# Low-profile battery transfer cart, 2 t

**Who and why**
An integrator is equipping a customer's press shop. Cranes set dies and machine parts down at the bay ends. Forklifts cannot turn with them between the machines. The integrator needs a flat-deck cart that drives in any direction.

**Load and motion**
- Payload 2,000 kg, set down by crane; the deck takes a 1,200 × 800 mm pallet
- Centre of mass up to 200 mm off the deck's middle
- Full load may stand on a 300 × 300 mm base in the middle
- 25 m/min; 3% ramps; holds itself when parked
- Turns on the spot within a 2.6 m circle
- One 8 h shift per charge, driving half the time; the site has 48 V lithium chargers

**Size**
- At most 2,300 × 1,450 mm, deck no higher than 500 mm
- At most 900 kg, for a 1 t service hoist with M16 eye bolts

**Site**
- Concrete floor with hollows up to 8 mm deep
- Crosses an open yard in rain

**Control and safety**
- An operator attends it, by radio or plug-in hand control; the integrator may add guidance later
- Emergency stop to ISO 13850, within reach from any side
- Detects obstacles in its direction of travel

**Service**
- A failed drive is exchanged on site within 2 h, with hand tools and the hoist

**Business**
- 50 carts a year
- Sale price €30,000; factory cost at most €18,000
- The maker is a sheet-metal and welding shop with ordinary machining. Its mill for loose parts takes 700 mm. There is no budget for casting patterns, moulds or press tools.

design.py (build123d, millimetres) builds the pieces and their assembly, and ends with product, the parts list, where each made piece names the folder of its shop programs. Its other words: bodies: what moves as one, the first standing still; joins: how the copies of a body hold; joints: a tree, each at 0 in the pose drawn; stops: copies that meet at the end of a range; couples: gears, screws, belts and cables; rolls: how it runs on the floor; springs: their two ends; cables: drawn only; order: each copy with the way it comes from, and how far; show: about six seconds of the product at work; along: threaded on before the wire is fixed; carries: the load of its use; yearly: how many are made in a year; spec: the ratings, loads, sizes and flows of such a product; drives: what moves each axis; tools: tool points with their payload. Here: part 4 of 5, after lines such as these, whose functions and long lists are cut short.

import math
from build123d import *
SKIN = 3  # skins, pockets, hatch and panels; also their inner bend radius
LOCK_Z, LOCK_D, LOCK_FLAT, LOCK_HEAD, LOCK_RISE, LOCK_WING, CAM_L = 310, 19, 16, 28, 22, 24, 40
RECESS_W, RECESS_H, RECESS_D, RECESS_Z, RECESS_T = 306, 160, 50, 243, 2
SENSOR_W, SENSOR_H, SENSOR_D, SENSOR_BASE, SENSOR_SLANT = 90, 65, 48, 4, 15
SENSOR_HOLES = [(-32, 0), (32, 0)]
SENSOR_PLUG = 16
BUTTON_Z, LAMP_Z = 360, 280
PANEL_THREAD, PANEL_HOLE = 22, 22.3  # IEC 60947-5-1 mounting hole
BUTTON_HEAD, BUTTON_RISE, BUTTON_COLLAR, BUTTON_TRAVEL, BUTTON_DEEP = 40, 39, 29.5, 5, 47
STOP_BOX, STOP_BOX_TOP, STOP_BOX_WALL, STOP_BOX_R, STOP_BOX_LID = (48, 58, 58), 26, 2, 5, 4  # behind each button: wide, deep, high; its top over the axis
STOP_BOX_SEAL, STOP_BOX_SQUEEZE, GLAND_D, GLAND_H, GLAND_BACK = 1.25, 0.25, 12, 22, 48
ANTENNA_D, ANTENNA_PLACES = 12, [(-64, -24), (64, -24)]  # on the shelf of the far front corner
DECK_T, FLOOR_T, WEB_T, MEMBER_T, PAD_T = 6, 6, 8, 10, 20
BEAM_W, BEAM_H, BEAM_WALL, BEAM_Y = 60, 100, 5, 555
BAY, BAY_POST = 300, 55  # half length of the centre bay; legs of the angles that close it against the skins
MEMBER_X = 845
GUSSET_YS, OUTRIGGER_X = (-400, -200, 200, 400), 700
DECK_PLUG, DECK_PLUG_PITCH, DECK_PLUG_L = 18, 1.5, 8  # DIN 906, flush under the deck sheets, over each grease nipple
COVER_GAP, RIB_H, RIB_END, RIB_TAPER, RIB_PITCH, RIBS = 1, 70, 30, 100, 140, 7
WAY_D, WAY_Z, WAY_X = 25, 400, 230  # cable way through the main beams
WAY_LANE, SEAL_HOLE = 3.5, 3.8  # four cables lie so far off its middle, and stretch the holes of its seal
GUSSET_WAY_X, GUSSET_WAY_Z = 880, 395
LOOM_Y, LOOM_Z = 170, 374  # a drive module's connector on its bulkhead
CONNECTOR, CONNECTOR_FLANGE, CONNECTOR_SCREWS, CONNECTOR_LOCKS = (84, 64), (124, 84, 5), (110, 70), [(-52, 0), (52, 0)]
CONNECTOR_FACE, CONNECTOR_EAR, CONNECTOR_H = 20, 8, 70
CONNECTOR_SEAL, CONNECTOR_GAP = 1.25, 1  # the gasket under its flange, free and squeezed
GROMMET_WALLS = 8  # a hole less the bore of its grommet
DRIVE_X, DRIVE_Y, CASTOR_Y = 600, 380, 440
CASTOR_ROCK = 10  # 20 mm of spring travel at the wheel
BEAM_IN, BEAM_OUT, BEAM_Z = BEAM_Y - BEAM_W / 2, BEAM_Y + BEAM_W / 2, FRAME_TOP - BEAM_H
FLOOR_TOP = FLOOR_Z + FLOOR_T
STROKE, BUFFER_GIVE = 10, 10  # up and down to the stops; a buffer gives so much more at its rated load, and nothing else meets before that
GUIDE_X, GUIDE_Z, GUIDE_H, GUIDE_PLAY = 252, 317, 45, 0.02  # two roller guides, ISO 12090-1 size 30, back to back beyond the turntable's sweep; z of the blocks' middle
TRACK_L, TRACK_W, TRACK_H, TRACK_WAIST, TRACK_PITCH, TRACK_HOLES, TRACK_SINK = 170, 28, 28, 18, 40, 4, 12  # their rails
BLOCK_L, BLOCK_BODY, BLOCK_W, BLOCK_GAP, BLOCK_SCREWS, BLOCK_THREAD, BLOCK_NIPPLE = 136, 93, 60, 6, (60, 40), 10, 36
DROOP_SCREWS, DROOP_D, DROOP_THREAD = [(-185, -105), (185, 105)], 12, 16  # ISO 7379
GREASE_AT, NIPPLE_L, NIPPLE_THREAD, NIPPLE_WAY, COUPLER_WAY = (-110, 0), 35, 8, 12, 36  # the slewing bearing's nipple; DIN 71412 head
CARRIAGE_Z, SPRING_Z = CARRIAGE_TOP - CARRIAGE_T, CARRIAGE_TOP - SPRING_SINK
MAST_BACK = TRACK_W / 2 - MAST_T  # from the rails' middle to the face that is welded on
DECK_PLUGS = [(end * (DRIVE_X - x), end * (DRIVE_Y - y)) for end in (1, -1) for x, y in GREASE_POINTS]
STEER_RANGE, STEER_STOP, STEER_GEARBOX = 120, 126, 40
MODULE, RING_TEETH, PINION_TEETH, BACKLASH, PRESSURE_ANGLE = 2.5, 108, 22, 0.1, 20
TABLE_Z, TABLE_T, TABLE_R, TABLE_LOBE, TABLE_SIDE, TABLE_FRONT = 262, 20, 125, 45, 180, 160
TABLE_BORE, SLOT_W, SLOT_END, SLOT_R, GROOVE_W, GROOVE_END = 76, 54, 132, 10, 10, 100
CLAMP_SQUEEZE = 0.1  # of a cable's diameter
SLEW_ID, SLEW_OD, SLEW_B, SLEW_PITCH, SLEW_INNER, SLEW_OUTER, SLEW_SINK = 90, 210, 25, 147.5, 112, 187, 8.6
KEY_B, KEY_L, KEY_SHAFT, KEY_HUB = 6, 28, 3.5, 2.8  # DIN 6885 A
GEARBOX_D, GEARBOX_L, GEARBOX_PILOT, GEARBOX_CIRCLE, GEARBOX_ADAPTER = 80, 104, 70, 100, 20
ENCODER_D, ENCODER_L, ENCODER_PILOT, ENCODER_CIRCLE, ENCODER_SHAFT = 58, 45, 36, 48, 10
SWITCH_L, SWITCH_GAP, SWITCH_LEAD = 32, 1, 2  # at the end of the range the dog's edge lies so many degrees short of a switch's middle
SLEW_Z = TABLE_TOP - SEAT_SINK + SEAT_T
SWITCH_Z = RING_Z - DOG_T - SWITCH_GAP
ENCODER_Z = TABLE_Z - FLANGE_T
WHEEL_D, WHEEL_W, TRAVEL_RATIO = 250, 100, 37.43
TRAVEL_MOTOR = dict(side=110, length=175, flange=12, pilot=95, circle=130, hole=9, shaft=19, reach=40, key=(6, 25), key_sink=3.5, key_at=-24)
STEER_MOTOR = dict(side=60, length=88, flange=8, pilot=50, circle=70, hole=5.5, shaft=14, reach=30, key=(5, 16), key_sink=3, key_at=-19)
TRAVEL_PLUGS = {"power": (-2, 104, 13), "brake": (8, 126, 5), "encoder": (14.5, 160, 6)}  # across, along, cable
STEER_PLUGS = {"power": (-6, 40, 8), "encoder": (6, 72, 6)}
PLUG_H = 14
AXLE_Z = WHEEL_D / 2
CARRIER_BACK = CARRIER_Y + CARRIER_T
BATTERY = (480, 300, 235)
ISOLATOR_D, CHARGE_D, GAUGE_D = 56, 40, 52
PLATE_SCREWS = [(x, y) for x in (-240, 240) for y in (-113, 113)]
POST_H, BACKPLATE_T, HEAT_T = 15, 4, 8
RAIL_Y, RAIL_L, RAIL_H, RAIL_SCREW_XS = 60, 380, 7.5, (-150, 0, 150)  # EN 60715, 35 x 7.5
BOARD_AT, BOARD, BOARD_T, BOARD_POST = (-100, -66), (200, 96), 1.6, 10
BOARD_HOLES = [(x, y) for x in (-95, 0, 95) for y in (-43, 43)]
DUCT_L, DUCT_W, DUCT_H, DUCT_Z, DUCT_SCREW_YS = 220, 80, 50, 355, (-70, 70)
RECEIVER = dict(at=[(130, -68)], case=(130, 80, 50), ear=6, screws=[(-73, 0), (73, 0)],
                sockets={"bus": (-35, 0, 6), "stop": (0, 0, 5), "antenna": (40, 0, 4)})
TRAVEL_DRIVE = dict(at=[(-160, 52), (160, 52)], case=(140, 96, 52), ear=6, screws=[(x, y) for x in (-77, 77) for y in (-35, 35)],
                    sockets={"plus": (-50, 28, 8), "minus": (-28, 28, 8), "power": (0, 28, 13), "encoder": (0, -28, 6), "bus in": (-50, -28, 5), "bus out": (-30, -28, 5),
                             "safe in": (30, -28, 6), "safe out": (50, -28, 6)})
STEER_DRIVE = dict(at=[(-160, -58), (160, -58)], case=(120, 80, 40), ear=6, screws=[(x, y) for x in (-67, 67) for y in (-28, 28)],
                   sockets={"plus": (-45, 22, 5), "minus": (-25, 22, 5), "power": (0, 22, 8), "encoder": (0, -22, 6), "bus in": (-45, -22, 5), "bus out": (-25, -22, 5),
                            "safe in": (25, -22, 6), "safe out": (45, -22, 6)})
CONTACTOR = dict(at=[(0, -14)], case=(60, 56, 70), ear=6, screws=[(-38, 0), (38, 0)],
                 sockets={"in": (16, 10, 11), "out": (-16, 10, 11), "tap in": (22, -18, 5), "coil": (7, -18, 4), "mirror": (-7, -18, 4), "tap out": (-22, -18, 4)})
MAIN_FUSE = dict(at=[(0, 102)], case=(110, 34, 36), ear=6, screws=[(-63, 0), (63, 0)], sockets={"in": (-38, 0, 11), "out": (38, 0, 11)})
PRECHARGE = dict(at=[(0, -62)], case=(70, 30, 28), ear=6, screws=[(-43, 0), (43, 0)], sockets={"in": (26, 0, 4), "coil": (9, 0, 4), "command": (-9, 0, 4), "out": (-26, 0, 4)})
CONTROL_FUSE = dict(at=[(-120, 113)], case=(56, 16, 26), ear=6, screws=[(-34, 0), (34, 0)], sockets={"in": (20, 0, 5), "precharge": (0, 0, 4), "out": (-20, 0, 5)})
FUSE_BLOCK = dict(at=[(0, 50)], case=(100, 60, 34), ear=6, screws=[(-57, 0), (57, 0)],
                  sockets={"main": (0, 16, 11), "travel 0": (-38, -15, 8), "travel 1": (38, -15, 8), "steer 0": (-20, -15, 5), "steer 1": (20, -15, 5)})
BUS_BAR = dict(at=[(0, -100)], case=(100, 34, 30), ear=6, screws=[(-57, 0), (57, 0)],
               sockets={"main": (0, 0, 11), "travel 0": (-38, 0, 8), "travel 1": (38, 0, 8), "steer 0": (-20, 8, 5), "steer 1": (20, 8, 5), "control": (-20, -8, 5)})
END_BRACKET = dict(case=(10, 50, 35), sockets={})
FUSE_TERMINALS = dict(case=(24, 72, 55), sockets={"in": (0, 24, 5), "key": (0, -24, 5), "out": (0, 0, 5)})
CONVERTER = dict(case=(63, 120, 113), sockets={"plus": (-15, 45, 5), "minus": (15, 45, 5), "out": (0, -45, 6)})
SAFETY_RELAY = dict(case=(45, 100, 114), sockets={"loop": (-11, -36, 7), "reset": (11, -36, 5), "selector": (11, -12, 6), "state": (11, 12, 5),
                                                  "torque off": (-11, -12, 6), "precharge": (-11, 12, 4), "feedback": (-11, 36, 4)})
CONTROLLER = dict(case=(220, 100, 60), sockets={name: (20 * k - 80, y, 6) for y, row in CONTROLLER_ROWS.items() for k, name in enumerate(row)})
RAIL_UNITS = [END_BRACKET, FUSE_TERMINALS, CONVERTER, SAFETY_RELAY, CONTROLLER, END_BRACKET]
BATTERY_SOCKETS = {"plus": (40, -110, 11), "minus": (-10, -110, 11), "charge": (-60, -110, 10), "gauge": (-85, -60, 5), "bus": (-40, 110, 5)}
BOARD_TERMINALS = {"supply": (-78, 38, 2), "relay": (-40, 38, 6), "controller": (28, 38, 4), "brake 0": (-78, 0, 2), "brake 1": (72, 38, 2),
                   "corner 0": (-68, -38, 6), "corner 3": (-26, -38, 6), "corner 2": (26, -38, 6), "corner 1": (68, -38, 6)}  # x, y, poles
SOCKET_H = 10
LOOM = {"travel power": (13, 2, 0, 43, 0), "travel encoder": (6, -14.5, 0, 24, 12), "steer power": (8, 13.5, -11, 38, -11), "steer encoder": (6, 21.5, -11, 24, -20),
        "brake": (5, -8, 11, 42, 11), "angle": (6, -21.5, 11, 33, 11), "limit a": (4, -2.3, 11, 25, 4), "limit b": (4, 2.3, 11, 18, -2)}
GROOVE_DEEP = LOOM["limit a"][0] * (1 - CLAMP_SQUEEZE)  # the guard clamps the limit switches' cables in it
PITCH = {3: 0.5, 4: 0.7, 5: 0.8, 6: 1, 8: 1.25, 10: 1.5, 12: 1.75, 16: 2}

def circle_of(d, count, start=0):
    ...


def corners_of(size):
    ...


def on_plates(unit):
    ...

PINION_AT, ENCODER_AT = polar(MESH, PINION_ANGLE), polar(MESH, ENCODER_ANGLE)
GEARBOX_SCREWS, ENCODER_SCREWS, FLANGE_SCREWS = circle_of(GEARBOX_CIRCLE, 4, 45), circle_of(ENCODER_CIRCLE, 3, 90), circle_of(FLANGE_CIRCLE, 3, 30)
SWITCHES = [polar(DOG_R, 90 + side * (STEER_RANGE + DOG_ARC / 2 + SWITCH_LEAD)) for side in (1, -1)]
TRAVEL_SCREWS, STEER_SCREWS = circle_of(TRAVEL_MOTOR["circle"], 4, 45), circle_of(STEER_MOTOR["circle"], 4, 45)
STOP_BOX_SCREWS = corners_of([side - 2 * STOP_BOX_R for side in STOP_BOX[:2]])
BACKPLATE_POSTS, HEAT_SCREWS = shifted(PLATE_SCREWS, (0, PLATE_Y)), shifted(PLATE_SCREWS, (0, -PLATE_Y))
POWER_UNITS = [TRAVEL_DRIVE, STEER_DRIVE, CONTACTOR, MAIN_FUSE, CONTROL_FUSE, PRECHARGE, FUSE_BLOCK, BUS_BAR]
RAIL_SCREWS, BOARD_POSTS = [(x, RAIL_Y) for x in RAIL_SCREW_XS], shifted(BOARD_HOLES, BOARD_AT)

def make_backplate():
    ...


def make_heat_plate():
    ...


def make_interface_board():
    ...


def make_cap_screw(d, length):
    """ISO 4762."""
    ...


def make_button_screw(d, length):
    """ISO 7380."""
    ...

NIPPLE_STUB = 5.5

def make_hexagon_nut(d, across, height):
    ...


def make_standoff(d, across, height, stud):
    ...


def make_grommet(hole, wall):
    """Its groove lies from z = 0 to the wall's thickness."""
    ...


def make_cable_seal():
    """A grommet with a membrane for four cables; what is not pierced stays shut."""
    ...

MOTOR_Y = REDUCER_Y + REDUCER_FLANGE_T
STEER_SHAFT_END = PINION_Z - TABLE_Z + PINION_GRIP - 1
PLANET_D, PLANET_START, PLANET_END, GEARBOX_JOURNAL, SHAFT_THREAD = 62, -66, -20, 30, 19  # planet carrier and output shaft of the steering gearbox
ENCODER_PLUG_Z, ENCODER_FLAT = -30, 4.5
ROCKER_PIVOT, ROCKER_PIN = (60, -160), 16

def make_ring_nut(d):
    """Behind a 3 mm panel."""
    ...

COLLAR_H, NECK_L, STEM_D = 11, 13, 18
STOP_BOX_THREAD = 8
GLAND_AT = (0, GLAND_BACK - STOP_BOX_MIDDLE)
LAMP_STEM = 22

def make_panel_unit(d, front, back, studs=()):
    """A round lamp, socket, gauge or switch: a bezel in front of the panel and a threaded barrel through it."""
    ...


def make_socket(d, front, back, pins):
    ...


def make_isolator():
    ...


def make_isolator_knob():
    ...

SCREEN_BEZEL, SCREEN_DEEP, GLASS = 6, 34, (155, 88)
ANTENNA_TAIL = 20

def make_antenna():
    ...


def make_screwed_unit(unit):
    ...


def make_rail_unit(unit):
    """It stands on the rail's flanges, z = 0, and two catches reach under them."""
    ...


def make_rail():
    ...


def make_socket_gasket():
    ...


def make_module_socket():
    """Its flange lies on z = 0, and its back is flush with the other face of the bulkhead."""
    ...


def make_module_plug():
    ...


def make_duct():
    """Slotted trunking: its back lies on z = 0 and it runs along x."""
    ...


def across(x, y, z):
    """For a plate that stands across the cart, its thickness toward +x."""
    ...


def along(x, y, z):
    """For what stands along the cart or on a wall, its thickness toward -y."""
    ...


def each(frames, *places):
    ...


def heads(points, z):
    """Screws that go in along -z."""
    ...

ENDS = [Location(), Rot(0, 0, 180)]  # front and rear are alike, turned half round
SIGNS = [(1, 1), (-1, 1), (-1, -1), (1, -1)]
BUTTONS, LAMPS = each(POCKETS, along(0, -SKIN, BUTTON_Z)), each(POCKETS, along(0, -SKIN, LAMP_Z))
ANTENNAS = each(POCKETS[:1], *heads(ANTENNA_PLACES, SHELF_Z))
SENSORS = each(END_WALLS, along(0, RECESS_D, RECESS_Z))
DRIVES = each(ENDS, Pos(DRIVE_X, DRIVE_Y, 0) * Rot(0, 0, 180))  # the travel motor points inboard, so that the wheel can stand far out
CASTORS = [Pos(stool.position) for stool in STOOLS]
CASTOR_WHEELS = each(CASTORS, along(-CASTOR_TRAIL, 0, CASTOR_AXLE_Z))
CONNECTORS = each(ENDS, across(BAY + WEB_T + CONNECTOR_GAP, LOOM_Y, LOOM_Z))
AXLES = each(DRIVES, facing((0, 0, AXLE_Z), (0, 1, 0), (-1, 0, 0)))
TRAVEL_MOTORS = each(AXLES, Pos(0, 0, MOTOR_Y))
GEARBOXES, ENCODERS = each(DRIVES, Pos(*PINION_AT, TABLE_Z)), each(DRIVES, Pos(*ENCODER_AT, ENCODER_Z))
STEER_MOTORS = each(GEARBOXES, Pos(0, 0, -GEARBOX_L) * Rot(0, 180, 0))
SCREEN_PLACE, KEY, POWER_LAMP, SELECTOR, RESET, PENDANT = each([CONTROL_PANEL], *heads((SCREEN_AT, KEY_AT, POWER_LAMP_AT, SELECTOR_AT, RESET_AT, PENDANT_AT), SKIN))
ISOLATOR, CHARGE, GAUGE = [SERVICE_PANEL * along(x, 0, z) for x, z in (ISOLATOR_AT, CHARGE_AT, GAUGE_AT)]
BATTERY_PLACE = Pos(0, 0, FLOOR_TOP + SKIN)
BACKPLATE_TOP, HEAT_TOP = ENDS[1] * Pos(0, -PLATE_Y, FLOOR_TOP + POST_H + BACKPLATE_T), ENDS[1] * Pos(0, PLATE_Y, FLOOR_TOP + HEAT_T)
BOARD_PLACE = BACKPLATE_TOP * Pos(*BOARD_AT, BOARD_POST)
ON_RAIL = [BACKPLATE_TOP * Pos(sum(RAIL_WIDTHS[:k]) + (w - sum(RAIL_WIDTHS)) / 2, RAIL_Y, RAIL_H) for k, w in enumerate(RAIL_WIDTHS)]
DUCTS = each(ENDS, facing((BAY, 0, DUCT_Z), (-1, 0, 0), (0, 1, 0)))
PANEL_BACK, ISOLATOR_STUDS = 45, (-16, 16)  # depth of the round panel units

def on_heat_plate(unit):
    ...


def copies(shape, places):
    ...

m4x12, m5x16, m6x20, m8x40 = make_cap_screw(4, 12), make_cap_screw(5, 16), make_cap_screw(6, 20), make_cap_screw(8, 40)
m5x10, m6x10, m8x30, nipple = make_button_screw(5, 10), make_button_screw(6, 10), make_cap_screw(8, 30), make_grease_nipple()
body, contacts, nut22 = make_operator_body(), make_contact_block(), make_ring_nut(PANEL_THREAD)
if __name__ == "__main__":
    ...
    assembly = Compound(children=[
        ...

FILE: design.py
        POWER_LAMP * make_panel_unit(PANEL_THREAD, 12, PANEL_BACK),  # Power lamp-1
        POWER_LAMP * nut22,  # Power lamp nut-1
        PENDANT * make_socket(PANEL_THREAD, 12, PANEL_BACK, 10),  # Pendant socket-1
        PENDANT * nut22,  # Pendant socket nut-1
        ISOLATOR * make_isolator(),  # Isolator-1
        ISOLATOR * make_isolator_knob(),  # Isolator knob-1
        ISOLATOR * make_ring_nut(ISOLATOR_D),  # Isolator nut-1
        CHARGE * make_socket(CHARGE_D, 20, PANEL_BACK, 4),  # Charging socket-1
        CHARGE * make_ring_nut(CHARGE_D),  # Charging socket nut-1
        GAUGE * make_panel_unit(GAUGE_D, 6, PANEL_BACK),  # Charge gauge-1
        GAUGE * make_ring_nut(GAUGE_D),  # Charge gauge nut-1
        *copies(make_standoff(6, 10, POST_H, FLOOR_T), heads(BACKPLATE_POSTS, FLOOR_TOP)),  # Backplate standoff
        BACKPLATE_TOP * Pos(0, 0, -BACKPLATE_T) * make_backplate(),  # Backplate-1
        *copies(make_button_screw(6, 12), each([BACKPLATE_TOP], *heads(PLATE_SCREWS, 0))),  # Backplate screw
        BACKPLATE_TOP * Pos(0, RAIL_Y, 0) * make_rail(),  # DIN rail-1
        *copies(make_button_screw(4, 6), each([BACKPLATE_TOP], *heads(RAIL_SCREWS, 1))),  # Rail screw
        *copies(make_rail_unit(END_BRACKET), [ON_RAIL[0], ON_RAIL[5]]),  # Rail end bracket
        ON_RAIL[1] * make_rail_unit(FUSE_TERMINALS),  # Fuse terminals-1
        ON_RAIL[2] * make_rail_unit(CONVERTER),  # Converter-1
        ON_RAIL[3] * make_rail_unit(SAFETY_RELAY),  # Safety relay-1
        ON_RAIL[4] * make_rail_unit(CONTROLLER),  # Vehicle controller-1
        BACKPLATE_TOP * Pos(*RECEIVER["at"][0], 0) * make_screwed_unit(RECEIVER),  # Radio receiver-1
        *copies(make_cap_screw(4, 10), each([BACKPLATE_TOP], *heads(on_plates(RECEIVER), RECEIVER["ear"]))),  # Receiver screw
        *copies(make_standoff(3, 5.5, BOARD_POST, 6), each([BACKPLATE_TOP], *heads(BOARD_POSTS, 0))),  # Board standoff
        BOARD_PLACE * make_interface_board(),  # Interface board-1
        *copies(make_cap_screw(3, 6), each([BOARD_PLACE], *heads(BOARD_HOLES, BOARD_T))),  # Board screw
        HEAT_TOP * Pos(0, 0, -HEAT_T) * make_heat_plate(),  # Heat plate-1
        *copies(make_cap_screw(6, 14), each([HEAT_TOP], *heads(PLATE_SCREWS, 0))),  # Heat plate screw
        *copies(make_screwed_unit(TRAVEL_DRIVE), on_heat_plate(TRAVEL_DRIVE)),  # Travel servo drive
        *copies(make_screwed_unit(STEER_DRIVE), on_heat_plate(STEER_DRIVE)),  # Steering servo drive
        *copies(make_screwed_unit(CONTACTOR), on_heat_plate(CONTACTOR)),  # Main contactor
        *copies(make_screwed_unit(MAIN_FUSE), on_heat_plate(MAIN_FUSE)),  # Main fuse
        *copies(make_screwed_unit(PRECHARGE), on_heat_plate(PRECHARGE)),  # Precharge unit
        *copies(make_screwed_unit(CONTROL_FUSE), on_heat_plate(CONTROL_FUSE)),  # Control fuse
        *copies(make_screwed_unit(FUSE_BLOCK), on_heat_plate(FUSE_BLOCK)),  # Drive fuse block
        *copies(make_screwed_unit(BUS_BAR), on_heat_plate(BUS_BAR)),  # Minus bar
        *copies(m4x12, each([HEAT_TOP], *[p for unit in POWER_UNITS for p in heads(on_plates(unit), unit["ear"])])),  # Power unit screw
        *copies(make_duct(), DUCTS),  # Cable duct
        *copies(m5x10, each(DUCTS, *heads([(y, 0) for y in DUCT_SCREW_YS], 2))),  # Duct screw
        *copies(make_antenna(), ANTENNAS),  # Antenna
        *copies(make_hexagon_nut(ANTENNA_D, 17, 4), each(ANTENNAS, Pos(0, 0, -SKIN - 4))),  # Antenna nut
        *copies(make_socket_gasket(), CONNECTORS),  # Module socket gasket
        *copies(make_module_socket(), CONNECTORS),  # Module socket
        *copies(m4x12, each(CONNECTORS, *heads(corners_of(CONNECTOR_SCREWS), CONNECTOR_FLANGE[2]))),  # Module socket screw
        *copies(make_module_plug(), CONNECTORS),  # Module plug
        *copies(m5x16, each(CONNECTORS, *heads(CONNECTOR_LOCKS, CONNECTOR_FACE + CONNECTOR_EAR))),  # Module plug screw
        *copies(make_grommet(WAY_D, MEMBER_T), each(ENDS, *[across(MEMBER_X, y, WAY_Z) for y in (-BEAM_Y, BEAM_Y)])),  # End member grommet
        *copies(make_cable_seal(), each(ENDS, *[along(x, BEAM_IN + BEAM_WALL, WAY_Z) for x in (-WAY_X, WAY_X)])),  # Beam grommet
        *copies(make_grommet(WAY_D, DECK_T), each(ENDS, *[along(GUSSET_WAY_X, y + DECK_T / 2, GUSSET_WAY_Z) for y in GUSSET_YS[:2]])),  # Gusset grommet
    ])


# ================================================================ Harness
END_NAMES = ("front", "rear")
BEND = 3.2  # bend radius, in diameters
LOOP_START = 60  # where the loop over a slewing bearing has turned inboard
BAY_RUN_Z = 345  # cables cross the bay under the cover's ribs
RED, BLUE, BLACK, ORANGE, GREEN, GREY, YELLOW, VIOLET = (f"{c} rubber" for c in ("red", "blue", "black", "orange", "green", "grey", "yellow", "#6a3d9a"))


def spot(frame, *point):
    return (frame * Pos(*point)).position


def rounded_run(d, body, corners):
    """Points and directions along straight runs with rounded corners."""
    corners = [Vector(c) for c in corners]
    ways = [(b - a).normalized() for a, b in zip(corners, corners[1:])]
    points = [(corners[0], ways[0])]
    for here, before, after in zip(corners[1:], ways, ways[1:]):
        run = BEND * d * math.tan(math.acos(max(-1, min(1, before.dot(after)))) / 2)
        if run > 0.2:
            points += [(here - before * run, before), (here + after * run, after)]
    points.append((corners[-1], ways[-1]))
    return [[body, [round(v, 2) for v in p], [round(v, 3) for v in way]] for p, way in points]


def cable(d, finish, *corners):
    return {"d": d, "finish": finish, "through": rounded_run(d, "frame", corners)}


def plug(place, unit, name):
    x, y, _ = unit["sockets"][name]
    return spot(place, x, y, unit["case"][2] + SOCKET_H)


def power(unit, name, k=0):
    return plug(on_heat_plate(unit)[k], unit, name)


def railed(unit, name):
    return plug(ON_RAIL[RAIL_UNITS.index(unit)], unit, name)


def receiver(name):
    return plug(BACKPLATE_TOP * Pos(*RECEIVER["at"][0], 0), RECEIVER, name)


def battery(name):
    return spot(BATTERY_PLACE, *BATTERY_SOCKETS[name][:2], BATTERY[2] + SOCKET_H)


def terminal(name):
    return spot(BOARD_PLACE, *BOARD_TERMINALS[name][:2], BOARD_T)


def above(point, z):
    return Vector(point.X, point.Y, z)


def hop(d, finish, a, b, z=0):
    """From one plug up, over and down to another."""
    z = max(z, a.Z + BEND * d + 2, b.Z + BEND * d + 2)
    return cable(d, finish, a, above(a, z), above(b, z), b)


def to_panel(d, finish, a, place, back, x=0):
    """From a plug to the back of a unit in a panel."""
    b, lead = spot(place, x, 0, -back), BEND * d + 4
    z = max(b.Z, a.Z + lead)
    rise = [above(spot(place, x, 0, -back - 3 * lead), z)] if z > b.Z else []
    return cable(d, finish, a, above(a, z), *rise, spot(place, x, 0, -back - lead), b)


def lane(end, number):
    """x and z of a cable in the lower half of the duct of that end."""
    return (BAY - 8 - 8 * (number % 5)) * (1 - 2 * end), DUCT_Z - DUCT_W / 2 + 7 + 8 * (number // 5)


def ducted(end, number, y, b):
    """Corners from the place y in a duct's lane to a plug."""
    x, z = lane(end, number)
    return [(x, y, z), (x, b.Y, z), above(b, z), b]


def past_battery(d, finish, a, b, end, number):
    return cable(d, finish, a, above(a, lane(end, number)[1]), *ducted(end, number, a.Y, b))


def module_cable(k, name, finish):
    """From a motor or sensor to where the turntable clamps it; from there it lies free, up through the slewing bearing and in a wide bend to the module's plug."""
    d, slot, *_ = LOOM[name]
    unit, end = DRIVES[k], END_NAMES[k]
    kind, _, which = name.partition(" ")
    if kind == "limit":
        x, y = SWITCHES["ab".index(which)]
        level, low, bore, crown = TABLE_Z + GROOVE_DEEP / 2, SWITCH_Z - SWITCH_L - 16, -18, LOOM_Z + 11
        run = [(x, y, SWITCH_Z - SWITCH_L), (x, y, low), (0.6 * x, -GROOVE_END - 30, low), (slot, -GROOVE_END - 30, low + 14), (slot, 12 - GROOVE_END, level)]
    else:
        held, level, bore, crown = TABLE_Z - d * (1 - CLAMP_SQUEEZE) / 2, TABLE_Z + 1 + d / 2, 0, LOOM_Z
        out, lead = SLOT_END + 7 * d, BEND * d + 1
        if kind == "steer":
            x, z = PINION_AT[0] - STEER_PLUGS[which][0], TABLE_Z - GEARBOX_L - STEER_PLUGS[which][1]
            y = PINION_AT[1] + STEER_MOTOR["side"] / 2 + PLUG_H
            run = [(x, y, z), (x, y + lead, z), (x, y + lead, held), (slot, out, held)]
        elif kind == "angle":
            x, z = ENCODER_AT[0], ENCODER_Z + ENCODER_PLUG_Z
            run = [(x, ENCODER_AT[1] + ENCODER_D / 2 + PLUG_H, z), (x, out, z), (x / 2, out, held), (slot, out, held)]
        else:
            x, z, _ = TRAVEL_PLUGS[which or kind]
            y, top = MOTOR_Y + z, AXLE_Z + TRAVEL_MOTOR["side"] / 2 + PLUG_H
            duck = [(-x, y, top + lead), (-x, y - 2 * lead, top + lead)] if y > GUIDE_X + MAST_BACK else []  # it swings under the mast
            run = [(-x, y, top), *duck, (-x, y - len(duck) * lead, held)]
        run += [(slot, SLOT_END - 11, held), (slot, CARRIER_BACK + 11, level)]
    run += [(slot, bore, level), (slot, bore, CARRIAGE_Z - 5)]
    y, hood = DRIVE_Y - LOOM_Y - slot, DRIVE_X - BAY - WEB_T - CONNECTOR_GAP - CONNECTOR_H
    through = rounded_run(d, f"{end} turntable", [spot(unit, *p) for p in run])
    through += rounded_run(d, f"{end} carriage", [spot(unit, slot, LOOP_START, crown), spot(unit, slot, y, crown)])[:1]
    through += rounded_run(d, "frame", [spot(unit, slot + y - LOOP_START, y, crown), spot(unit, hood, y, crown)])
    return {"d": d, "finish": finish, "through": through}


def socket_cable(k, name, finish, b):
    """From the back of a module's socket along the bulkhead to a plug; through the upper half of the duct, if that lies beyond the battery."""
    (d, _, up, depth, over), s = LOOM[name], 1 - 2 * k
    x, y, z = s * (BAY - depth), s * LOOM_Y - (depth - 30) * math.copysign(1, b.Y), LOOM_Z + up
    return cable(d, finish, (s * BAY, y, z), (x, y, z), (x, b.Y, LOOM_Z + over), above(b, LOOM_Z + over), b)


def beam_run(c, across_beam, up, b, number):
    """Corners from a corner's end member through the main beam into the centre bay, and on to a plug; from the near side, in that lane of a duct."""
    sx, sy = SIGNS[c]
    x, y, z, end, inside = sx * (WAY_X - across_beam), sy * (BEAM_Y + across_beam), WAY_Z + up, (1 - sx) // 2, sy * (BEAM_IN - 26 - up)
    run = [(sx * (MEMBER_X + 28), y, z), (x, y, z), (x, inside, z)]
    if sy > 0:
        return run + [(x, inside, BAY_RUN_Z - 2 * up + across_beam), above(b, BAY_RUN_Z - 2 * up + across_beam), b]
    return run + [(x, inside, lane(end, number)[1]), *ducted(end, number, inside + 50, b)]


def corner_cables(c):
    """The stop button's cable leaves its box downward, in a drip loop."""
    b = terminal(f"corner {c}")
    block, drip, behind = spot(BUTTONS[c], 0, -14, -GLAND_BACK), LAMP_Z - 18, spot(LAMPS[c], 0, 0, -LAMP_STEM - 22)
    stop, lamp = beam_run(c, WAY_LANE, WAY_LANE, b + Vector(5, 0, 0), 7), beam_run(c, -WAY_LANE, WAY_LANE, b + Vector(-10, 0, 0), 13)
    return [cable(5, YELLOW, block, above(block, drip), above(Vector(stop[0]), drip), *stop),
            cable(5, GREY, spot(LAMPS[c], 0, 0, -LAMP_STEM), behind, above(Vector(lamp[0]), LAMP_Z), *lamp)]


def sensor_cable(k):
    start, frame = spot(SENSORS[k], 0, 0, -SENSOR_PLUG), ENDS[k]
    run = beam_run(3 - 2 * k, WAY_LANE, -WAY_LANE, railed(CONTROLLER, f"sensor {k}"), 9)
    corners = [(GUSSET_WAY_X, 0, RECESS_Z), (GUSSET_WAY_X, 0, GUSSET_WAY_Z), (GUSSET_WAY_X, -BEAM_Y - WAY_LANE, WAY_Z - WAY_LANE)]
    return cable(5, BLACK, start, *[spot(frame, *p) for p in corners], *run[1:])

def antenna_cable(n, across_beam, b):
    """From under the shelf, up behind the pocket and through the far beam."""
    tail, run = spot(ANTENNAS[n], 0, 0, -ANTENNA_TAIL), beam_run(0, across_beam, -WAY_LANE, b, None)
    rise = Vector(MEMBER_X + 18, *run[0][1:])
    return cable(4, BLACK, tail, above(tail, tail.Z - 20), above(rise, tail.Z - 20), rise, *run[1:])


def harness():
    to_pendant = [spot(SELECTOR, 0, -9, -BUTTON_DEEP), spot(SELECTOR, 0, -9, -BUTTON_DEEP - 24), spot(PENDANT, 4, 0, -BUTTON_DEEP - 24), spot(PENDANT, 4, 0, -PANEL_BACK)]
    cables = [hop(11, RED, battery("plus"), power(MAIN_FUSE, "in")),
              to_panel(11, RED, power(MAIN_FUSE, "out"), ISOLATOR, PANEL_BACK + SOCKET_H, ISOLATOR_STUDS[1]),
              to_panel(11, RED, power(CONTACTOR, "in"), ISOLATOR, PANEL_BACK + SOCKET_H, ISOLATOR_STUDS[0]),
              hop(11, RED, power(CONTACTOR, "out"), power(FUSE_BLOCK, "main")),
              hop(11, BLUE, battery("minus"), power(BUS_BAR, "main"), 356),
              to_panel(10, BLACK, battery("charge"), CHARGE, PANEL_BACK),
              to_panel(5, GREY, battery("gauge"), GAUGE, PANEL_BACK),
              hop(5, VIOLET, battery("bus"), railed(CONTROLLER, "battery")),
              hop(5, RED, power(CONTACTOR, "tap in"), power(CONTROL_FUSE, "in")),
              hop(4, RED, power(CONTROL_FUSE, "precharge"), power(PRECHARGE, "in"), 185),
              hop(4, RED, power(CONTACTOR, "tap out"), power(PRECHARGE, "out")),
              hop(4, YELLOW, power(PRECHARGE, "coil"), power(CONTACTOR, "coil")),
              past_battery(4, YELLOW, power(PRECHARGE, "command"), railed(SAFETY_RELAY, "precharge"), 0, 0),
              past_battery(4, YELLOW, power(CONTACTOR, "mirror"), railed(SAFETY_RELAY, "feedback"), 0, 1),
              past_battery(6, YELLOW, power(STEER_DRIVE, "safe in", 0), railed(SAFETY_RELAY, "torque off"), 0, 2),
              past_battery(5, RED, power(CONTROL_FUSE, "out"), railed(FUSE_TERMINALS, "in"), 0, 3),
              past_battery(5, BLUE, power(BUS_BAR, "control"), railed(CONVERTER, "minus"), 0, 4),
              past_battery(5, VIOLET, power(STEER_DRIVE, "bus in", 1), railed(CONTROLLER, "drives"), 1, 0),
              hop(6, YELLOW, power(STEER_DRIVE, "safe out", 0), power(TRAVEL_DRIVE, "safe in", 0)),
              hop(6, YELLOW, power(TRAVEL_DRIVE, "safe out", 0), power(TRAVEL_DRIVE, "safe in", 1), 225),
              hop(6, YELLOW, power(TRAVEL_DRIVE, "safe out", 1), power(STEER_DRIVE, "safe in", 1)),
              hop(5, VIOLET, power(STEER_DRIVE, "bus out", 1), power(TRAVEL_DRIVE, "bus in", 1)),
              hop(5, VIOLET, power(TRAVEL_DRIVE, "bus out", 1), power(TRAVEL_DRIVE, "bus in", 0), 235),
              hop(5, VIOLET, power(TRAVEL_DRIVE, "bus out", 0), power(STEER_DRIVE, "bus in", 0)),
              to_panel(5, RED, railed(FUSE_TERMINALS, "key"), KEY, BUTTON_DEEP),
              hop(5, RED, railed(FUSE_TERMINALS, "out"), railed(CONVERTER, "plus")),
              hop(6, BLACK, railed(CONVERTER, "out"), terminal("supply")),
              hop(7, YELLOW, railed(SAFETY_RELAY, "loop"), terminal("relay")),
              hop(6, GREY, railed(CONTROLLER, "board"), terminal("controller")),
              hop(5, GREY, railed(SAFETY_RELAY, "state"), railed(CONTROLLER, "relay")),
              to_panel(6, YELLOW, railed(SAFETY_RELAY, "selector"), SELECTOR, BUTTON_DEEP, -10),
              to_panel(5, YELLOW, receiver("stop"), SELECTOR, BUTTON_DEEP),
              cable(5, YELLOW, *to_pendant),
              to_panel(5, YELLOW, railed(SAFETY_RELAY, "reset"), RESET, BUTTON_DEEP),
              hop(6, VIOLET, railed(CONTROLLER, "receiver"), receiver("bus")),
              to_panel(6, GREY, railed(CONTROLLER, "screen"), SCREEN_PLACE, SCREEN_DEEP),
              to_panel(6, GREY, railed(CONTROLLER, "pendant"), PENDANT, PANEL_BACK, -4),
              to_panel(5, GREY, railed(CONTROLLER, "lamp"), POWER_LAMP, PANEL_BACK),
              to_panel(5, GREY, railed(CONTROLLER, "selector"), SELECTOR, BUTTON_DEEP, 10),
              antenna_cable(0, -WAY_LANE, railed(CONTROLLER, "antenna")),
              antenna_cable(1, WAY_LANE, receiver("antenna"))]
    for k in (0, 1):
        for unit, kind, d in ((TRAVEL_DRIVE, "travel", 8), (STEER_DRIVE, "steer", 5)):
            cables += [hop(d, RED, power(FUSE_BLOCK, f"{kind} {k}"), power(unit, "plus", k), 165), hop(d, BLUE, power(BUS_BAR, f"{kind} {k}"), power(unit, "minus", k), 175)]
        ends = {"travel power": (ORANGE, power(TRAVEL_DRIVE, "power", k)), "travel encoder": (GREEN, power(TRAVEL_DRIVE, "encoder", k)),
                "steer power": (ORANGE, power(STEER_DRIVE, "power", k)), "steer encoder": (GREEN, power(STEER_DRIVE, "encoder", k)),
                "brake": (BLACK, terminal(f"brake {k}")), "angle": (VIOLET, railed(CONTROLLER, f"angle {k}")),
                "limit a": (GREY, railed(CONTROLLER, f"limit {k}a")), "limit b": (GREY, railed(CONTROLLER, f"limit {k}b"))}
        for name, (finish, b) in ends.items():
            cables += [module_cable(k, name, finish), socket_cable(k, name, finish, b)]
        cables.append(sensor_cable(k))
    return cables + [c for corner in range(4) for c in corner_cables(corner)]


# ================================================================ Pieces, bodies and order
def of(piece, k=0, count=1):
    """The copies of a piece that belong to the k-th unit, if each unit has so many."""
    return [f"{piece}-{k * count + n + 1}" for n in range(count)]


def one(piece, k=0):
    return of(piece, k)[0]


def all_of(k, *pieces):
    return [name for piece in pieces for name in (of(piece[0], k, piece[1]) if isinstance(piece, tuple) else of(piece, k))]


def made(material, finish, *names, **more):
    return {name: {"folder": name.lower().replace(" ", "_"), "material": material, "finish": finish, **more} for name in names}


def bought(name, material, finish, grams, threads=None, **more):
    return {"bought": name, "material": material, "finish": finish, "grams": grams, **({"threads": threads} if threads else {}), **more}


def thread(d, z0, z1, places=((0, 0),), male=False, pitch=None):
    return [{"male": male, "d": d, "pitch": pitch or PITCH[d], "from": [x, y, z0], "to": [x, y, z1]} for x, y in places]


def panel_nut(name, d):
    return bought(name, "pa6", "grey plastic", d / 5, thread(d, -SKIN - 6, -SKIN, pitch=1.5))


def operator(piece, name, knob, finish):
    return {f"{piece} body": bought(name, "pa6", "#e8b422 plastic" if piece == "Stop button" else "black plastic", 14, thread(PANEL_THREAD, -NECK_L, -0.5, male=True, pitch=1.5)),
            f"{piece} {knob}": bought(name, "pa6", finish, 14), f"{piece} nut": panel_nut(name, PANEL_THREAD), f"{piece} contacts": bought(name, "pa6", "grey plastic", 28)}


def panel_unit(piece, name, d, finish, grams):
    return {piece: bought(name, "pa6", finish, grams, thread(d, -20, -0.5, male=True, pitch=1.5)), f"{piece} nut": panel_nut(name, d)}


S235, S355, C45, CRMO = "mild steel S235", "structural steel S355", "steel C45", "alloy steel 42CrMo4"
WHITE, PRIMED, BLACK_PAINT = "white paint", "grey paint", "black paint"
HINGE_NAME = "two-piece weld-on barrel hinge, 10 across, 50 long, 6 mm pin"
LOCK_NAME = "wing-knob cam lock 19 x 30, cam 40, quarter turn"
LAMP_NAME = "LED warning lamp with buzzer, 72 mm, red, 24 V 3 W, M22 stem"
SENSOR_NAME = "dual-angle ultrasonic obstacle sensor, 0.3 to 3 m, 24 V 1 W"
CASTOR_NAME = "spring-loaded swivel castor, top plate 200 x 180, 200 x 80 polyurethane on iron, 1500 kg, sprung from 150 to 1000 kg over 20 mm"
SLEW_NAME = "bolted crossed roller bearing 90 x 210 x 25, static 76.8 kN"
GUIDE_NAME = "linear roller guide, profile rail and carriage 30, long, 170 long, hard chromed, double seals, static 105 kN and 1.7 kN m"
NIPPLE_NAME = "grease nipple M6, DIN 71412 A, straight, extended to 35"
STOP_BOX_NAME = "terminal box 48 x 58 x 63 with gasketed lid, IP66, supplied with a 22.3 hole and an M12 entry"
BEARING_NAME = "deep groove ball bearing 61922/C4, 110 x 150 x 20, static 45 kN"
TYRE_NAME = "press-on polyurethane tyre 250 x 100 on a steel band 200, 1500 kg"
GEARBOX_NAME = "short planetary gearbox 80 mm with taper roller output bearings, two stages, 40:1, 110 N m rated, 176 N m peak, 5.5 kN radial"
REDUCER_NAME = "planetary reducer 90 mm with splined shaft ISO 14 8 x 32 x 38, two stages, 37.43:1, 160 N m rated, 400 N m peak"
STEER_MOTOR_NAME = "short servo motor 60 mm, 88 long, 48 V 400 W, 1.27 N m, 3000 rpm, with encoder"
TRAVEL_MOTOR_NAME = "servo motor 110 mm, 48 V 1.5 kW, 5 N m, 3000 rpm, with encoder and 24 V 6 N m spring brake"
ENCODER_NAME = "multi-turn absolute encoder 58 mm, CANopen, 24 V"
SWITCH_NAME = "inductive proximity switch M8 x 1, flush, 2 mm, normally closed, 24 V"
SCREEN_NAME = "touch screen 7 inch, 24 V 8 W"
ANTENNA_NAME = "stub antenna, M12 through-hole"
CONNECTOR_NAME = "heavy-duty rectangular connector, 4 x 120 A, 6 x 40 A and 34 signal poles, 250 V, IP65"
ISOLATOR_NAME = "battery isolator switch 60 V 250 A"
# Cap screws are class 12.9. All screws go in with medium threadlocker, which is not listed among the joins
STANDARD = {
    "ISO4762 M3x6": ["Board screw"], "ISO4762 M3x10": ["Screen screw", "Stop box screw"], "ISO4762 M4x10": ["Receiver screw"],
    "ISO4762 M4x12": ["Power unit screw", "Hood screw", "Encoder flange screw", "Module socket screw"], "ISO4762 M4x14": ["Encoder screw"],
    "ISO4762 M5x16": ["Sensor screw", "Steering motor screw", "Module plug screw"], "ISO4762 M5x25": ["Cable clamp screw"],
    "ISO4762 M6x14": ["Heat plate screw"], "ISO4762 M6x16": ["Steering stop"], "ISO4762 M6x20": ["Gearbox screw", "Hatch stop screw"],
    "ISO4762 M8x20": ["Hub screw"], "ISO4762 M8x25": ["Spindle screw"], "ISO4762 M8x30": ["Inner ring screw", "Guide rail screw"], "ISO4762 M8x35": ["Guide block screw"],
    "ISO4762 M8x40": ["Outer ring screw", "Travel motor screw"], "ISO4762 M10x35": ["Module bolt"], "ISO4762 M12x30": ["Castor bolt"], "ISO4762 M12x35": ["Guide post screw"],
    "ISO7380 M4x6": ["Rail screw"], "ISO7380 M5x8": ["Control panel screw"], "ISO7380 M5x10": ["Guard screw", "Duct screw", "Spline cap screw"],
    "ISO7380 M6x10": ["Strap screw", "Panel screw"], "ISO7380 M6x12": ["Backplate screw", "Shield screw"], "ISO7380 M8x16": ["Pinion screw"],
    "ISO10642 M6x14": ["Cover screw"], "ISO10642 M6x16": ["Dog screw"], "ISO4026 M4x10": ["Encoder set screw"], "ISO2338 12x40": ["Module dowel"],
    "ORING 145x3": ["Cover O-ring"], "GLAND M12": ["Stop box gland"]}
PIECES = {
    **made(S235, PRIMED, "Deck plate", threads=thread(DECK_PLUG, 0, DECK_T, DECK_PLUGS, pitch=DECK_PLUG_PITCH)),
    **made(S235, PRIMED, "Main beam", "Bulkhead", "End member", "Stringer", "End gusset", "Outrigger", "Bay post", "Drive pad", "Castor web", "Castor pad",
           "Cover ledge", "Cover sill", "Lifting boss", "Floor pan", "Battery tray", "Access cover", "Cover rib", "Cover boss"),
    **made(S235, WHITE, "Side skin", "End skin", "Lower corner", "Corner rim", "Sensor recess", "Panel recess", "Hatch", "Hatch stay", "Hatch striker", "Hatch coaming", "Control panel", "Service panel"),
    **made(S235, "#c9412e paint", "Corner pocket", "Antenna pocket"),
    **made("phenolic laminate", "#b4ae6e plastic", "Deck sheet"),
    **made("foam", "black rubber", "Hatch gasket", "Cover gasket", "Panel gasket", "Battery pad"),
    **made(S355, BLACK_PAINT, "Upper plate", "Guide post", "Carriage plate", "Guide mast", "Wheel carrier", "Carrier brace"),
    **made(S355, BLACK_PAINT, "Turntable", threads=thread(8, 0, TABLE_T, SWITCHES, pitch=1)),
    **made(S235, "zinc steel", "Cable guard", "Steering dog", "Spline cap", "Battery strap", "Backplate"),
    **made(C45, "blackened steel", "Seat ring", "Spindle", "Wheel hub", "Drive cover", "Inner spacer", "Outer spacer", "Encoder flange"),
    **made(CRMO, "blackened steel", "Ring gear", "Steering pinion"),
    **made("spring steel", "blue paint", "Spring"),
    **made("acetal (POM)", "white plastic", "Encoder gear"),
    **made("PA12", "black plastic", "Cable clamp", "Gear hood"),
    **made("aluminium 6061-T6", "aluminium", "Heat plate"),
    **made("FR4", "green plastic", "Interface board"),
    **made("PVC", "grey plastic", "Power shield"),
    **{piece: {"bought": name} for name, pieces in STANDARD.items() for piece in pieces},
    "Hinge pin half": bought(HINGE_NAME, S235, WHITE, 19), "Hinge socket half": bought(HINGE_NAME, S235, WHITE, 11),
    "Hatch stop": bought("rubber door stop 24 x 16 with a steel sleeve, for an M6 screw", "rubber", "black rubber", 12),
    "Lock barrel": bought(LOCK_NAME, "zinc die-cast", "chrome", 35, thread(LOCK_D, -20, 0, male=True, pitch=1)),
    "Lock knob": bought(LOCK_NAME, "zinc die-cast", "chrome", 90), "Lock cam": bought(LOCK_NAME, "zinc steel", "zinc steel", 15),
    "Lock nut": bought(LOCK_NAME, "zinc steel", "zinc steel", 3, thread(LOCK_D, 0, 3, pitch=1)),
    **operator("Stop button", "emergency stop button 22 mm, 40 mm mushroom, twist release, 2 NC, 24 V 3 A", "head", "#c9352a plastic"),
    "Stop box": bought(STOP_BOX_NAME, "PC", "grey plastic", 45, thread(3, 0, STOP_BOX_THREAD, STOP_BOX_SCREWS)), "Stop box gasket": bought(STOP_BOX_NAME, "rubber EPDM", "black rubber", 1),
    "Stop box lid": bought(STOP_BOX_NAME, "PC", "grey plastic", 13, thread(GLAND_D, 0, STOP_BOX_LID, [GLAND_AT], pitch=1.5)),
    "Stop box seal": bought("flat sealing ring 22.3 x 34 x 1.25, EPDM", "rubber EPDM", "black rubber", 1),
    **operator("Key switch", "key switch 22 mm, 2 positions, 1 NO, 60 V 10 A", "key", "chrome"),
    **operator("Selector", "selector switch 22 mm, radio or pendant, 3 changeover contacts, 24 V 3 A", "handle", "black plastic"),
    **operator("Reset button", "push button 22 mm, 1 NO, 24 V 3 A", "cap", "blue plastic"),
    "Lamp base": bought(LAMP_NAME, "ABS", "#5a1c1c plastic", 70, thread(PANEL_THREAD, 1 - LAMP_STEM, -0.5, male=True, pitch=1.5)),
    "Lamp lens": bought(LAMP_NAME, "PC", "#e3141e plastic", 25), "Lamp LED ring": bought(LAMP_NAME, "PC", "#ffd27a plastic", 20), "Lamp nut": panel_nut(LAMP_NAME, PANEL_THREAD),
    "Sensor case": bought(SENSOR_NAME, "ABS", "#d4d6d2 plastic", 220, thread(5, SENSOR_BASE, SENSOR_BASE + 12, SENSOR_HOLES)),
    "Sensor base": bought(SENSOR_NAME, "ABS", "dark grey plastic", 30), "Sensor transducer": bought(SENSOR_NAME, "aluminium", "black paint", 4),
    "Castor plate": bought(CASTOR_NAME, "steel", "zinc steel", 4100), "Castor fork": bought(CASTOR_NAME, "steel", "zinc steel", 4900),
    "Castor rocker": bought(CASTOR_NAME, "steel", "zinc steel", 2200), "Castor cushion": bought(CASTOR_NAME, "rubber", "red rubber", 190),
    "Castor wheel": bought(CASTOR_NAME, "cast iron", "dark grey paint", 6100), "Castor tread": bought(CASTOR_NAME, "polyurethane", "black plastic", 850),
    "Guide rail": bought(GUIDE_NAME, "bearing steel", "ground steel", 750),
    "Guide block": bought(GUIDE_NAME, "bearing steel", "ground steel", 1220, [*thread(8, GUIDE_H, GUIDE_H - BLOCK_THREAD, corners_of(BLOCK_SCREWS)), {
        "male": False, "d": 6, "pitch": PITCH[6], "from": [BLOCK_L / 2, 0, BLOCK_NIPPLE], "to": [BLOCK_L / 2 - NIPPLE_THREAD, 0, BLOCK_NIPPLE]}]),
    **{piece: bought(NIPPLE_NAME, "zinc steel", "zinc steel", 9, thread(6, -NIPPLE_STUB, 0, male=True)) for piece in ("Guide nipple", "Slewing nipple")},
    "Deck plug": bought("taper screw plug DIN 906 M18 x 1.5, hexagon socket 8", "steel", "zinc steel", 13, thread(DECK_PLUG, 0, -DECK_PLUG_L, male=True, pitch=DECK_PLUG_PITCH)),
    "Droop screw": bought("shoulder screw 12 x 80, M10, ISO 7379, 12.9", "alloy steel 12.9", "blackened steel", 93, thread(10, -3, -DROOP_THREAD, male=True)),
    "Droop washer": bought("polyurethane damping washer 11.6 x 22 x 5, for a 12 mm shaft", "rubber", "red rubber", 1.6),
    "Spindle circlip": bought("shaft circlip DIN 471 110 x 4, groove 106 x 4.15", "spring steel", "blackened spring steel", 82),
    "Buffer": bought("polyurethane buffer 50 x 40, M10 stud, 10 kN at 10 mm", "rubber", "black rubber", 120, thread(10, 0, 13, male=True)),
    "Slewing outer ring": bought(SLEW_NAME, "bearing steel", "ground steel", 3041),
    "Slewing inner ring": bought(SLEW_NAME, "bearing steel", "ground steel", 1859, thread(8, SLEW_B, 0, circle_of(SLEW_INNER, 12))),
    "Limit switch": bought(SWITCH_NAME, "brass", "nickel", 12, thread(8, 4 - SWITCH_L, 0, male=True, pitch=1)),
    "Limit switch nut": bought(SWITCH_NAME, "brass", "nickel", 3, thread(8, 0, 4, pitch=1)),
    "Steering gearbox case": bought(GEARBOX_NAME, "steel", "#b9bcc0 paint", 2200, thread(5, -GEARBOX_L, 12 - GEARBOX_L, STEER_SCREWS)),
    "Steering gearbox output": bought(GEARBOX_NAME, "steel", "ground steel", 1100, thread(8, STEER_SHAFT_END, STEER_SHAFT_END - SHAFT_THREAD)),
    "Steering gearbox input": bought(GEARBOX_NAME, "steel", "ground steel", 120),
    "Steering motor stator": bought(STEER_MOTOR_NAME, "aluminium", BLACK_PAINT, 950), "Steering motor rotor": bought(STEER_MOTOR_NAME, "steel", "ground steel", 350),
    **{piece: bought(f"parallel key DIN6885 A {b} x {b} x {length}, steel C45", C45, "bright steel", round(b * b * length * 0.0075, 1))
       for piece, (b, length) in (("Pinion key", (KEY_B, KEY_L)), ("Steering motor key", STEER_MOTOR["key"]), ("Travel motor key", TRAVEL_MOTOR["key"]))},
    "Pinion washer": bought("large washer DIN 440 M8, 9 x 28 x 3", "steel", "zinc steel", 13),
    "Encoder case": bought(ENCODER_NAME, "aluminium", "aluminium", 260, thread(4, 0, -8, ENCODER_SCREWS)), "Encoder shaft": bought(ENCODER_NAME, "stainless steel", "ground steel", 40),
    "Hub bearing inner ring": bought(BEARING_NAME, "bearing steel", "ground steel", 470), "Hub bearing outer ring": bought(BEARING_NAME, "bearing steel", "ground steel", 430),
    "Hub seal": bought("rotary shaft seal 120 x 140 x 12, type A, nbr", "rubber", "black rubber", 105),
    "Tyre band": bought(TYRE_NAME, "steel", BLACK_PAINT, 2500), "Tyre": bought(TYRE_NAME, "polyurethane", "#e2661c plastic", 1700),
    "Travel reducer case": bought(REDUCER_NAME, "steel", BLACK_PAINT, 2800),
    "Travel reducer output": bought(REDUCER_NAME, "steel", "ground steel", 1900),
    "Travel reducer input": bought(REDUCER_NAME, "steel", "ground steel", 330),
    "Travel motor stator": bought(TRAVEL_MOTOR_NAME, "aluminium", BLACK_PAINT, 5600), "Travel motor rotor": bought(TRAVEL_MOTOR_NAME, "steel", "ground steel", 1800),
    "Battery": bought("lithium iron phosphate battery pack 51.2 V 100 Ah with BMS protection, thermistors and fused charge port", "steel", BLACK_PAINT, 48000),
    "Touch screen case": bought(SCREEN_NAME, "ABS", "dark grey plastic", 520), "Touch screen glass": bought(SCREEN_NAME, "glass", "#16222e plastic", 60),
    **panel_unit("Power lamp", "pilot lamp 22 mm, LED, 24 V 0.5 W, red", PANEL_THREAD, "red plastic", 17),
    **panel_unit("Pendant socket", "pendant socket 22 mm, 10 poles, 24 V 5 A", PANEL_THREAD, "black plastic", 25),
    **panel_unit("Isolator", ISOLATOR_NAME, ISOLATOR_D, "black plastic", 280), "Isolator knob": bought(ISOLATOR_NAME, "pa6", "red plastic", 25),
    **panel_unit("Charging socket", "charging socket 40 mm, 2 + 2 poles, 60 V 50 A, insulated terminals", CHARGE_D, "blue plastic", 110),
    **panel_unit("Charge gauge", "battery charge gauge 52 mm, 12 to 60 V, insulated terminals", GAUGE_D, "black plastic", 80),
    "Backplate standoff": bought("male-female hexagon standoff M6 x 15 + 6, 10 across flats, steel", "steel", "zinc steel", 9, thread(6, 0, -FLOOR_T, male=True) + thread(6, POST_H, 0.2 * POST_H)),
    "Board standoff": bought("male-female hexagon standoff M3 x 10 + 6, brass", "brass", "brass", 2, thread(3, 0, -6, male=True) + thread(3, BOARD_POST, 0.2 * BOARD_POST)),
    "DIN rail": bought("top-hat rail EN 60715, 35 x 7.5, 380 long", "steel", "zinc steel", 130),
    "Rail end bracket": bought("end bracket for DIN rail", "pa6", "grey plastic", 12),
    "Fuse terminals": bought("fuse terminal blocks for DIN rail, 60 V 10 A", "pa6", "grey plastic", 60),
    "Converter": bought("DC/DC converter for DIN rail, 48 V to 24 V 10 A, 93% efficient", "aluminium", "aluminium", 900),
    "Safety relay": bought("two-channel safety relay for DIN rail, 24 V 2 W, 4 NO 6 A, monitored reset and feedback loop", "pa6", "yellow plastic", 320),
    "Vehicle controller": bought("vehicle controller (PLC) for DIN rail, CANopen and WLAN, 24 V 8 W", "ABS", "dark grey plastic", 750),
    "Radio receiver": bought("radio remote receiver with stop relay, 24 V 3 W", "ABS", "yellow plastic", 450),
    "Travel servo drive": bought("servo drive 48 V, 40 A rated, 110 A peak, CANopen, 24 V logic supply, two-channel safe torque off", "aluminium", BLACK_PAINT, 950),
    "Steering servo drive": bought("servo drive 48 V, 12 A rated, 33 A peak, CANopen, 24 V logic supply, two-channel safe torque off", "aluminium", BLACK_PAINT, 480),
    "Main contactor": bought("DC contactor 60 V 200 A, 24 V coil, with mirror contact", "pa6", "black plastic", 480),
    "Main fuse": bought("ANL fuse 80 V 125 A in its holder", "pa6", "dark grey plastic", 160),
    "Control fuse": bought("blade fuse 80 V 15 A in a covered holder", "pa6", "black plastic", 35),
    "Drive fuse block": bought("covered fuse block for four MIDI fuses, 70 V, 2 x 60 A and 2 x 30 A", "pa6", "dark grey plastic", 260),
    "Precharge unit": bought("precharge unit 60 V with 22 ohm resistor, 24 V input, coil output that closes at 90% bus voltage", "aluminium", "aluminium", 90),
    "Minus bar": bought("covered bus bar 60 V 250 A, six ways", "pa6", "dark grey plastic", 230),
    "Cable duct": bought("slotted wiring duct 80 x 50, 220 long", "PVC", "grey plastic", 90),
    "Module socket": bought(f"bulkhead socket, {CONNECTOR_NAME}", "aluminium", "grey paint", 480, thread(5, CONNECTOR_FACE, CONNECTOR_FACE - 12, CONNECTOR_LOCKS)),
    "Module socket gasket": bought("flange gasket of the bulkhead socket, 124 x 84 x 1.25, EPDM", "rubber EPDM", "black rubber", 7),
    "Module plug": bought(f"plug with split cable entry, {CONNECTOR_NAME}", "aluminium", "grey paint", 600),
    "Antenna": bought(ANTENNA_NAME, "ABS", "black plastic", 45, thread(ANTENNA_D, -ANTENNA_TAIL, 0, male=True, pitch=1)),
    "Antenna nut": bought(ANTENNA_NAME, "brass", "nickel", 5, thread(ANTENNA_D, 0, 4, pitch=1)),
    **{piece: bought(f"rubber grommet for a {hole} mm hole, {hole} x {hole - GROMMET_WALLS}, {wall} mm panel", "rubber", "black rubber", hole / 4)
       for piece, hole, wall in (("End member grommet", WAY_D, MEMBER_T), ("Gusset grommet", WAY_D, DECK_T))},
    "Beam grommet": bought("membrane grommet for a 25 mm hole, 5 mm panel, four cables of 4 to 6 mm, IP54", "rubber", "black rubber", 4)}

X, Y, Z = Vector(1, 0, 0), Vector(0, 1, 0), Vector(0, 0, 1)


def listed(vector):
    return [round(v, 4) for v in vector]


def outward(frame):
    return spot(frame, 0, 0, 1) - frame.position


def sideways(frame):
    return spot(frame, 1, 0, 0) - frame.position


def put(names, way=None, travel=60):
    names = [names] if isinstance(names, str) else names
    return {"put": names, **({"from": listed(way), "travel": travel} if way is not None else {})}


def led(names, *moves):
    """Put in along several straight moves, counted from its place outward."""
    return {"put": [names] if isinstance(names, str) else names, "path": [listed(m) for m in moves]}


def group(name, steps, *moves):
    last = put(f"@{name}", moves[0].normalized(), moves[0].length) if len(moves) == 1 else led(f"@{name}", *moves)
    return [{"group": name, "steps": steps}, last]


def joint(name, on, moves, at, axis, **more):
    """A hinge, unless it is given another type."""
    return {"name": name, "type": "hinge", "on": on, "moves": moves, "at": listed(at), "axis": listed(axis), **more}


def drive_bodies(k):
    end = END_NAMES[k]
    return {f"{end} carriage": all_of(k, "Carriage plate", "Guide mast", ("Guide rail", 2), ("Guide rail screw", 2 * TRACK_HOLES), "Ring gear", "Slewing nipple",
                                      "Steering dog", ("Dog screw", 2), "Slewing outer ring", ("Outer ring screw", 12)),
            f"{end} turntable": all_of(k, "Turntable", "Wheel carrier", ("Carrier brace", 2), "Seat ring", "Slewing inner ring", ("Inner ring screw", 10), ("Steering stop", 2),
                                       ("Limit switch", 2), ("Limit switch nut", 2), "Cable guard", ("Guard screw", 4), "Cable clamp", ("Cable clamp screw", 2),
                                       "Steering gearbox case", ("Gearbox screw", 4), "Steering motor stator", ("Steering motor screw", 4),
                                       "Encoder case", "Encoder flange", ("Encoder screw", 3), ("Encoder flange screw", 3), ("Gear hood", 2), ("Hood screw", 4), "Spindle", ("Spindle screw", 8),
                                       ("Hub bearing inner ring", 2), "Inner spacer", "Spindle circlip", "Travel reducer case", "Travel motor stator", ("Travel motor screw", 4)),
            f"{end} wheel": all_of(k, "Tyre", "Tyre band", "Wheel hub", ("Hub bearing outer ring", 2), "Outer spacer", "Hub seal", "Drive cover", "Cover O-ring", ("Hub screw", 8),
                                   "Spline cap", ("Spline cap screw", 8), "Travel reducer output"),
            f"{end} travel rotor": all_of(k, "Travel motor rotor", "Travel motor key", "Travel reducer input"),
            f"{end} pinion": all_of(k, "Steering pinion", "Steering gearbox output", "Pinion key", "Pinion washer", "Pinion screw"),
            f"{end} steering rotor": all_of(k, "Steering motor rotor", "Steering motor key", "Steering gearbox input"),
            f"{end} encoder": all_of(k, "Encoder gear", "Encoder shaft", "Encoder set screw"),
            f"{end} castor fork": all_of(k, "Castor fork", "Castor cushion"), f"{end} castor rocker": all_of(k, "Castor rocker"), f"{end} castor wheel": all_of(k, "Castor wheel", "Castor tread")}


def drive_joints(k):
    end = END_NAMES[k]
    carriage, table = f"{end} carriage", f"{end} turntable"
    return [joint(f"{end} suspension", "frame", carriage, spot(DRIVES[k], 0, 0, CARRIAGE_Z), Z, type="slide", range=[-STROKE, STROKE]),
            joint(f"{end} steering", carriage, table, spot(DRIVES[k], 0, 0, SLEW_Z), Z, range=[-STEER_RANGE, STEER_RANGE]),
            joint(f"{end} wheel", table, f"{end} wheel", AXLES[k].position, Y),
            joint(f"{end} travel rotor", table, f"{end} travel rotor", TRAVEL_MOTORS[k].position, Y),
            joint(f"{end} pinion", table, f"{end} pinion", GEARBOXES[k].position, Z),
            joint(f"{end} steering rotor", table, f"{end} steering rotor", STEER_MOTORS[k].position, Z),
            joint(f"{end} encoder", table, f"{end} encoder", ENCODERS[k].position, Z),
            joint(f"{end} castor swivel", "frame", f"{end} castor fork", CASTORS[k].position, Z),
            joint(f"{end} castor spring", f"{end} castor fork", f"{end} castor rocker", spot(CASTORS[k], ROCKER_PIVOT[0], 0, ROCKER_PIVOT[1]), Y, range=[0, CASTOR_ROCK]),
            joint(f"{end} castor wheel", f"{end} castor rocker", f"{end} castor wheel", CASTOR_WHEELS[k].position, Y)]


def drive_couples(k):
    end = END_NAMES[k]
    return [{"follows": f"{end} travel rotor", "drive": f"{end} wheel", "ratio": TRAVEL_RATIO, "between": all_of(k, "Travel reducer input", "Travel reducer output"), "unit": True},
            {"follows": f"{end} pinion", "drive": f"{end} steering", "ratio": RING_TEETH / PINION_TEETH, "between": all_of(k, "Steering pinion", "Ring gear")},
            {"follows": f"{end} encoder", "drive": f"{end} steering", "ratio": RING_TEETH / PINION_TEETH, "between": all_of(k, "Encoder gear", "Ring gear")},
            {"follows": f"{end} steering rotor", "drive": f"{end} pinion", "ratio": STEER_GEARBOX, "between": all_of(k, "Steering gearbox input", "Steering gearbox output"), "unit": True}]


def joined(how, piece, *others):
    return [[piece, other, how] for other in others]


def end_joins(k):
    """All welds are MAG fillet or butt welds; those round the centre bay are continuous and fill the corners of its folded boxes, and the skins' seams are ground flush."""
    deck, beams, bulkhead, member = "Deck plate-1", of("Main beam", 0, 2), one("Bulkhead", k), one("End member", k)
    stringers, ledges, side, end = of("Stringer", k, 2), of("Cover ledge", k, 2), one("Side skin", k), one("End skin", k)
    welds = [(beams[k], deck), (bulkhead, deck, *beams), (member, deck, *beams), *[(s, deck, bulkhead, member) for s in stringers],
             *[(g, deck, member, end) for g in of("End gusset", k, 4)], *[(o, beams[k], one("Side skin", 1 - k)) for o in of("Outrigger", k, 4)],
             (one("Drive pad", k), deck, bulkhead, member, beams[k]), *[(w, deck, beams[1 - k], stringers[1], one("Castor pad", k)) for w in of("Castor web", k, 2)],
             *[(ledge, bulkhead, one("Cover sill", (k + n + 1) % 2)) for n, ledge in enumerate(ledges)], ledges, (one("Cover sill", k), beams[k], *of("Bulkhead", 0, 2)),
             *[(b, deck) for b in of("Lifting boss", k, 2)], ("Floor pan-1", bulkhead),
             (side, deck, "Floor pan-1"), (end, deck, one("Sensor recess", k)), (one("Carriage plate", k), one("Guide mast", k)), (one("Turntable", k), one("Wheel carrier", k)),
             *[(b, one("Turntable", k), one("Wheel carrier", k)) for b in of("Carrier brace", k, 2)]]
    presses = [(one("Upper plate", k), *of("Module dowel", k, 2)), (one("Wheel hub", k), *all_of(k, "Tyre band", "Hub seal", ("Hub bearing outer ring", 2)))]
    return [*[j for weld in welds for j in joined("weld", *weld)], *[j for press in presses for j in joined("press", *press)],
            *joined("rests", one("Deck sheet", k), deck, "Access cover-1"),
            *joined("glue", "Cover gasket-1", *ledges, one("Cover sill", k)), *joined("glue", one("Battery pad", k), one("Battery strap", k)),
            *joined("snap", one("Spindle circlip", k), one("Spindle", k)), *joined("snap", member, *of("End member grommet", k, 2)), *joined("snap", beams[k], *of("Beam grommet", k, 2)),
            *[[grommet, gusset, "snap"] for grommet, gusset in zip(of("Gusset grommet", k, 2), of("End gusset", k, 4))]]


POCKET_NAMES = ["Antenna pocket-1", *of("Corner pocket", 0, 3)]


def corner_joins(c):
    side, end = (1 + SIGNS[c][1]) // 2, (1 - SIGNS[c][0]) // 2
    walls, outrigger = [one("Side skin", side), one("End skin", end)], one("Outrigger", 4 * (1 - side) + 2 - c % 2)
    return [*joined("weld", one("Lower corner", c), *walls), *joined("weld", POCKET_NAMES[c], *walls, one("Lower corner", c), "Deck plate-1"),
            *joined("weld", one("Corner rim", c), "Deck plate-1", *walls),
            *joined("weld", one("Bay post", c), one("Bulkhead", end), one("Main beam", 1 - side), "Floor pan-1", walls[0], outrigger)]


def bay_joins():
    return [*joined("weld", "Side skin-1", "Hatch striker-1", *of("Hinge pin half", 0, 2)), *joined("weld", "Hatch-1", *all_of(0, ("Hinge socket half", 2), ("Hatch stay", 2))),
            *joined("weld", "Side skin-2", "Panel recess-1"), *joined("weld", "Access cover-1", *all_of(0, ("Cover rib", RIBS), ("Cover boss", 2))), *joined("weld", "Battery tray-1", "Floor pan-1"),
            *joined("weld", "Hatch striker-1", "Hatch coaming-1"), *joined("glue", "Hatch gasket-1", "Hatch-1"),
            *joined("glue", "Panel gasket-1", "Panel recess-1"), *joined("glue", "Battery tray-1", *of("Battery pad", 0, 6)[2:]),
            *joined("snap", "DIN rail-1", "Rail end bracket-1", "Fuse terminals-1", "Converter-1", "Safety relay-1", "Vehicle controller-1", "Rail end bracket-2")]
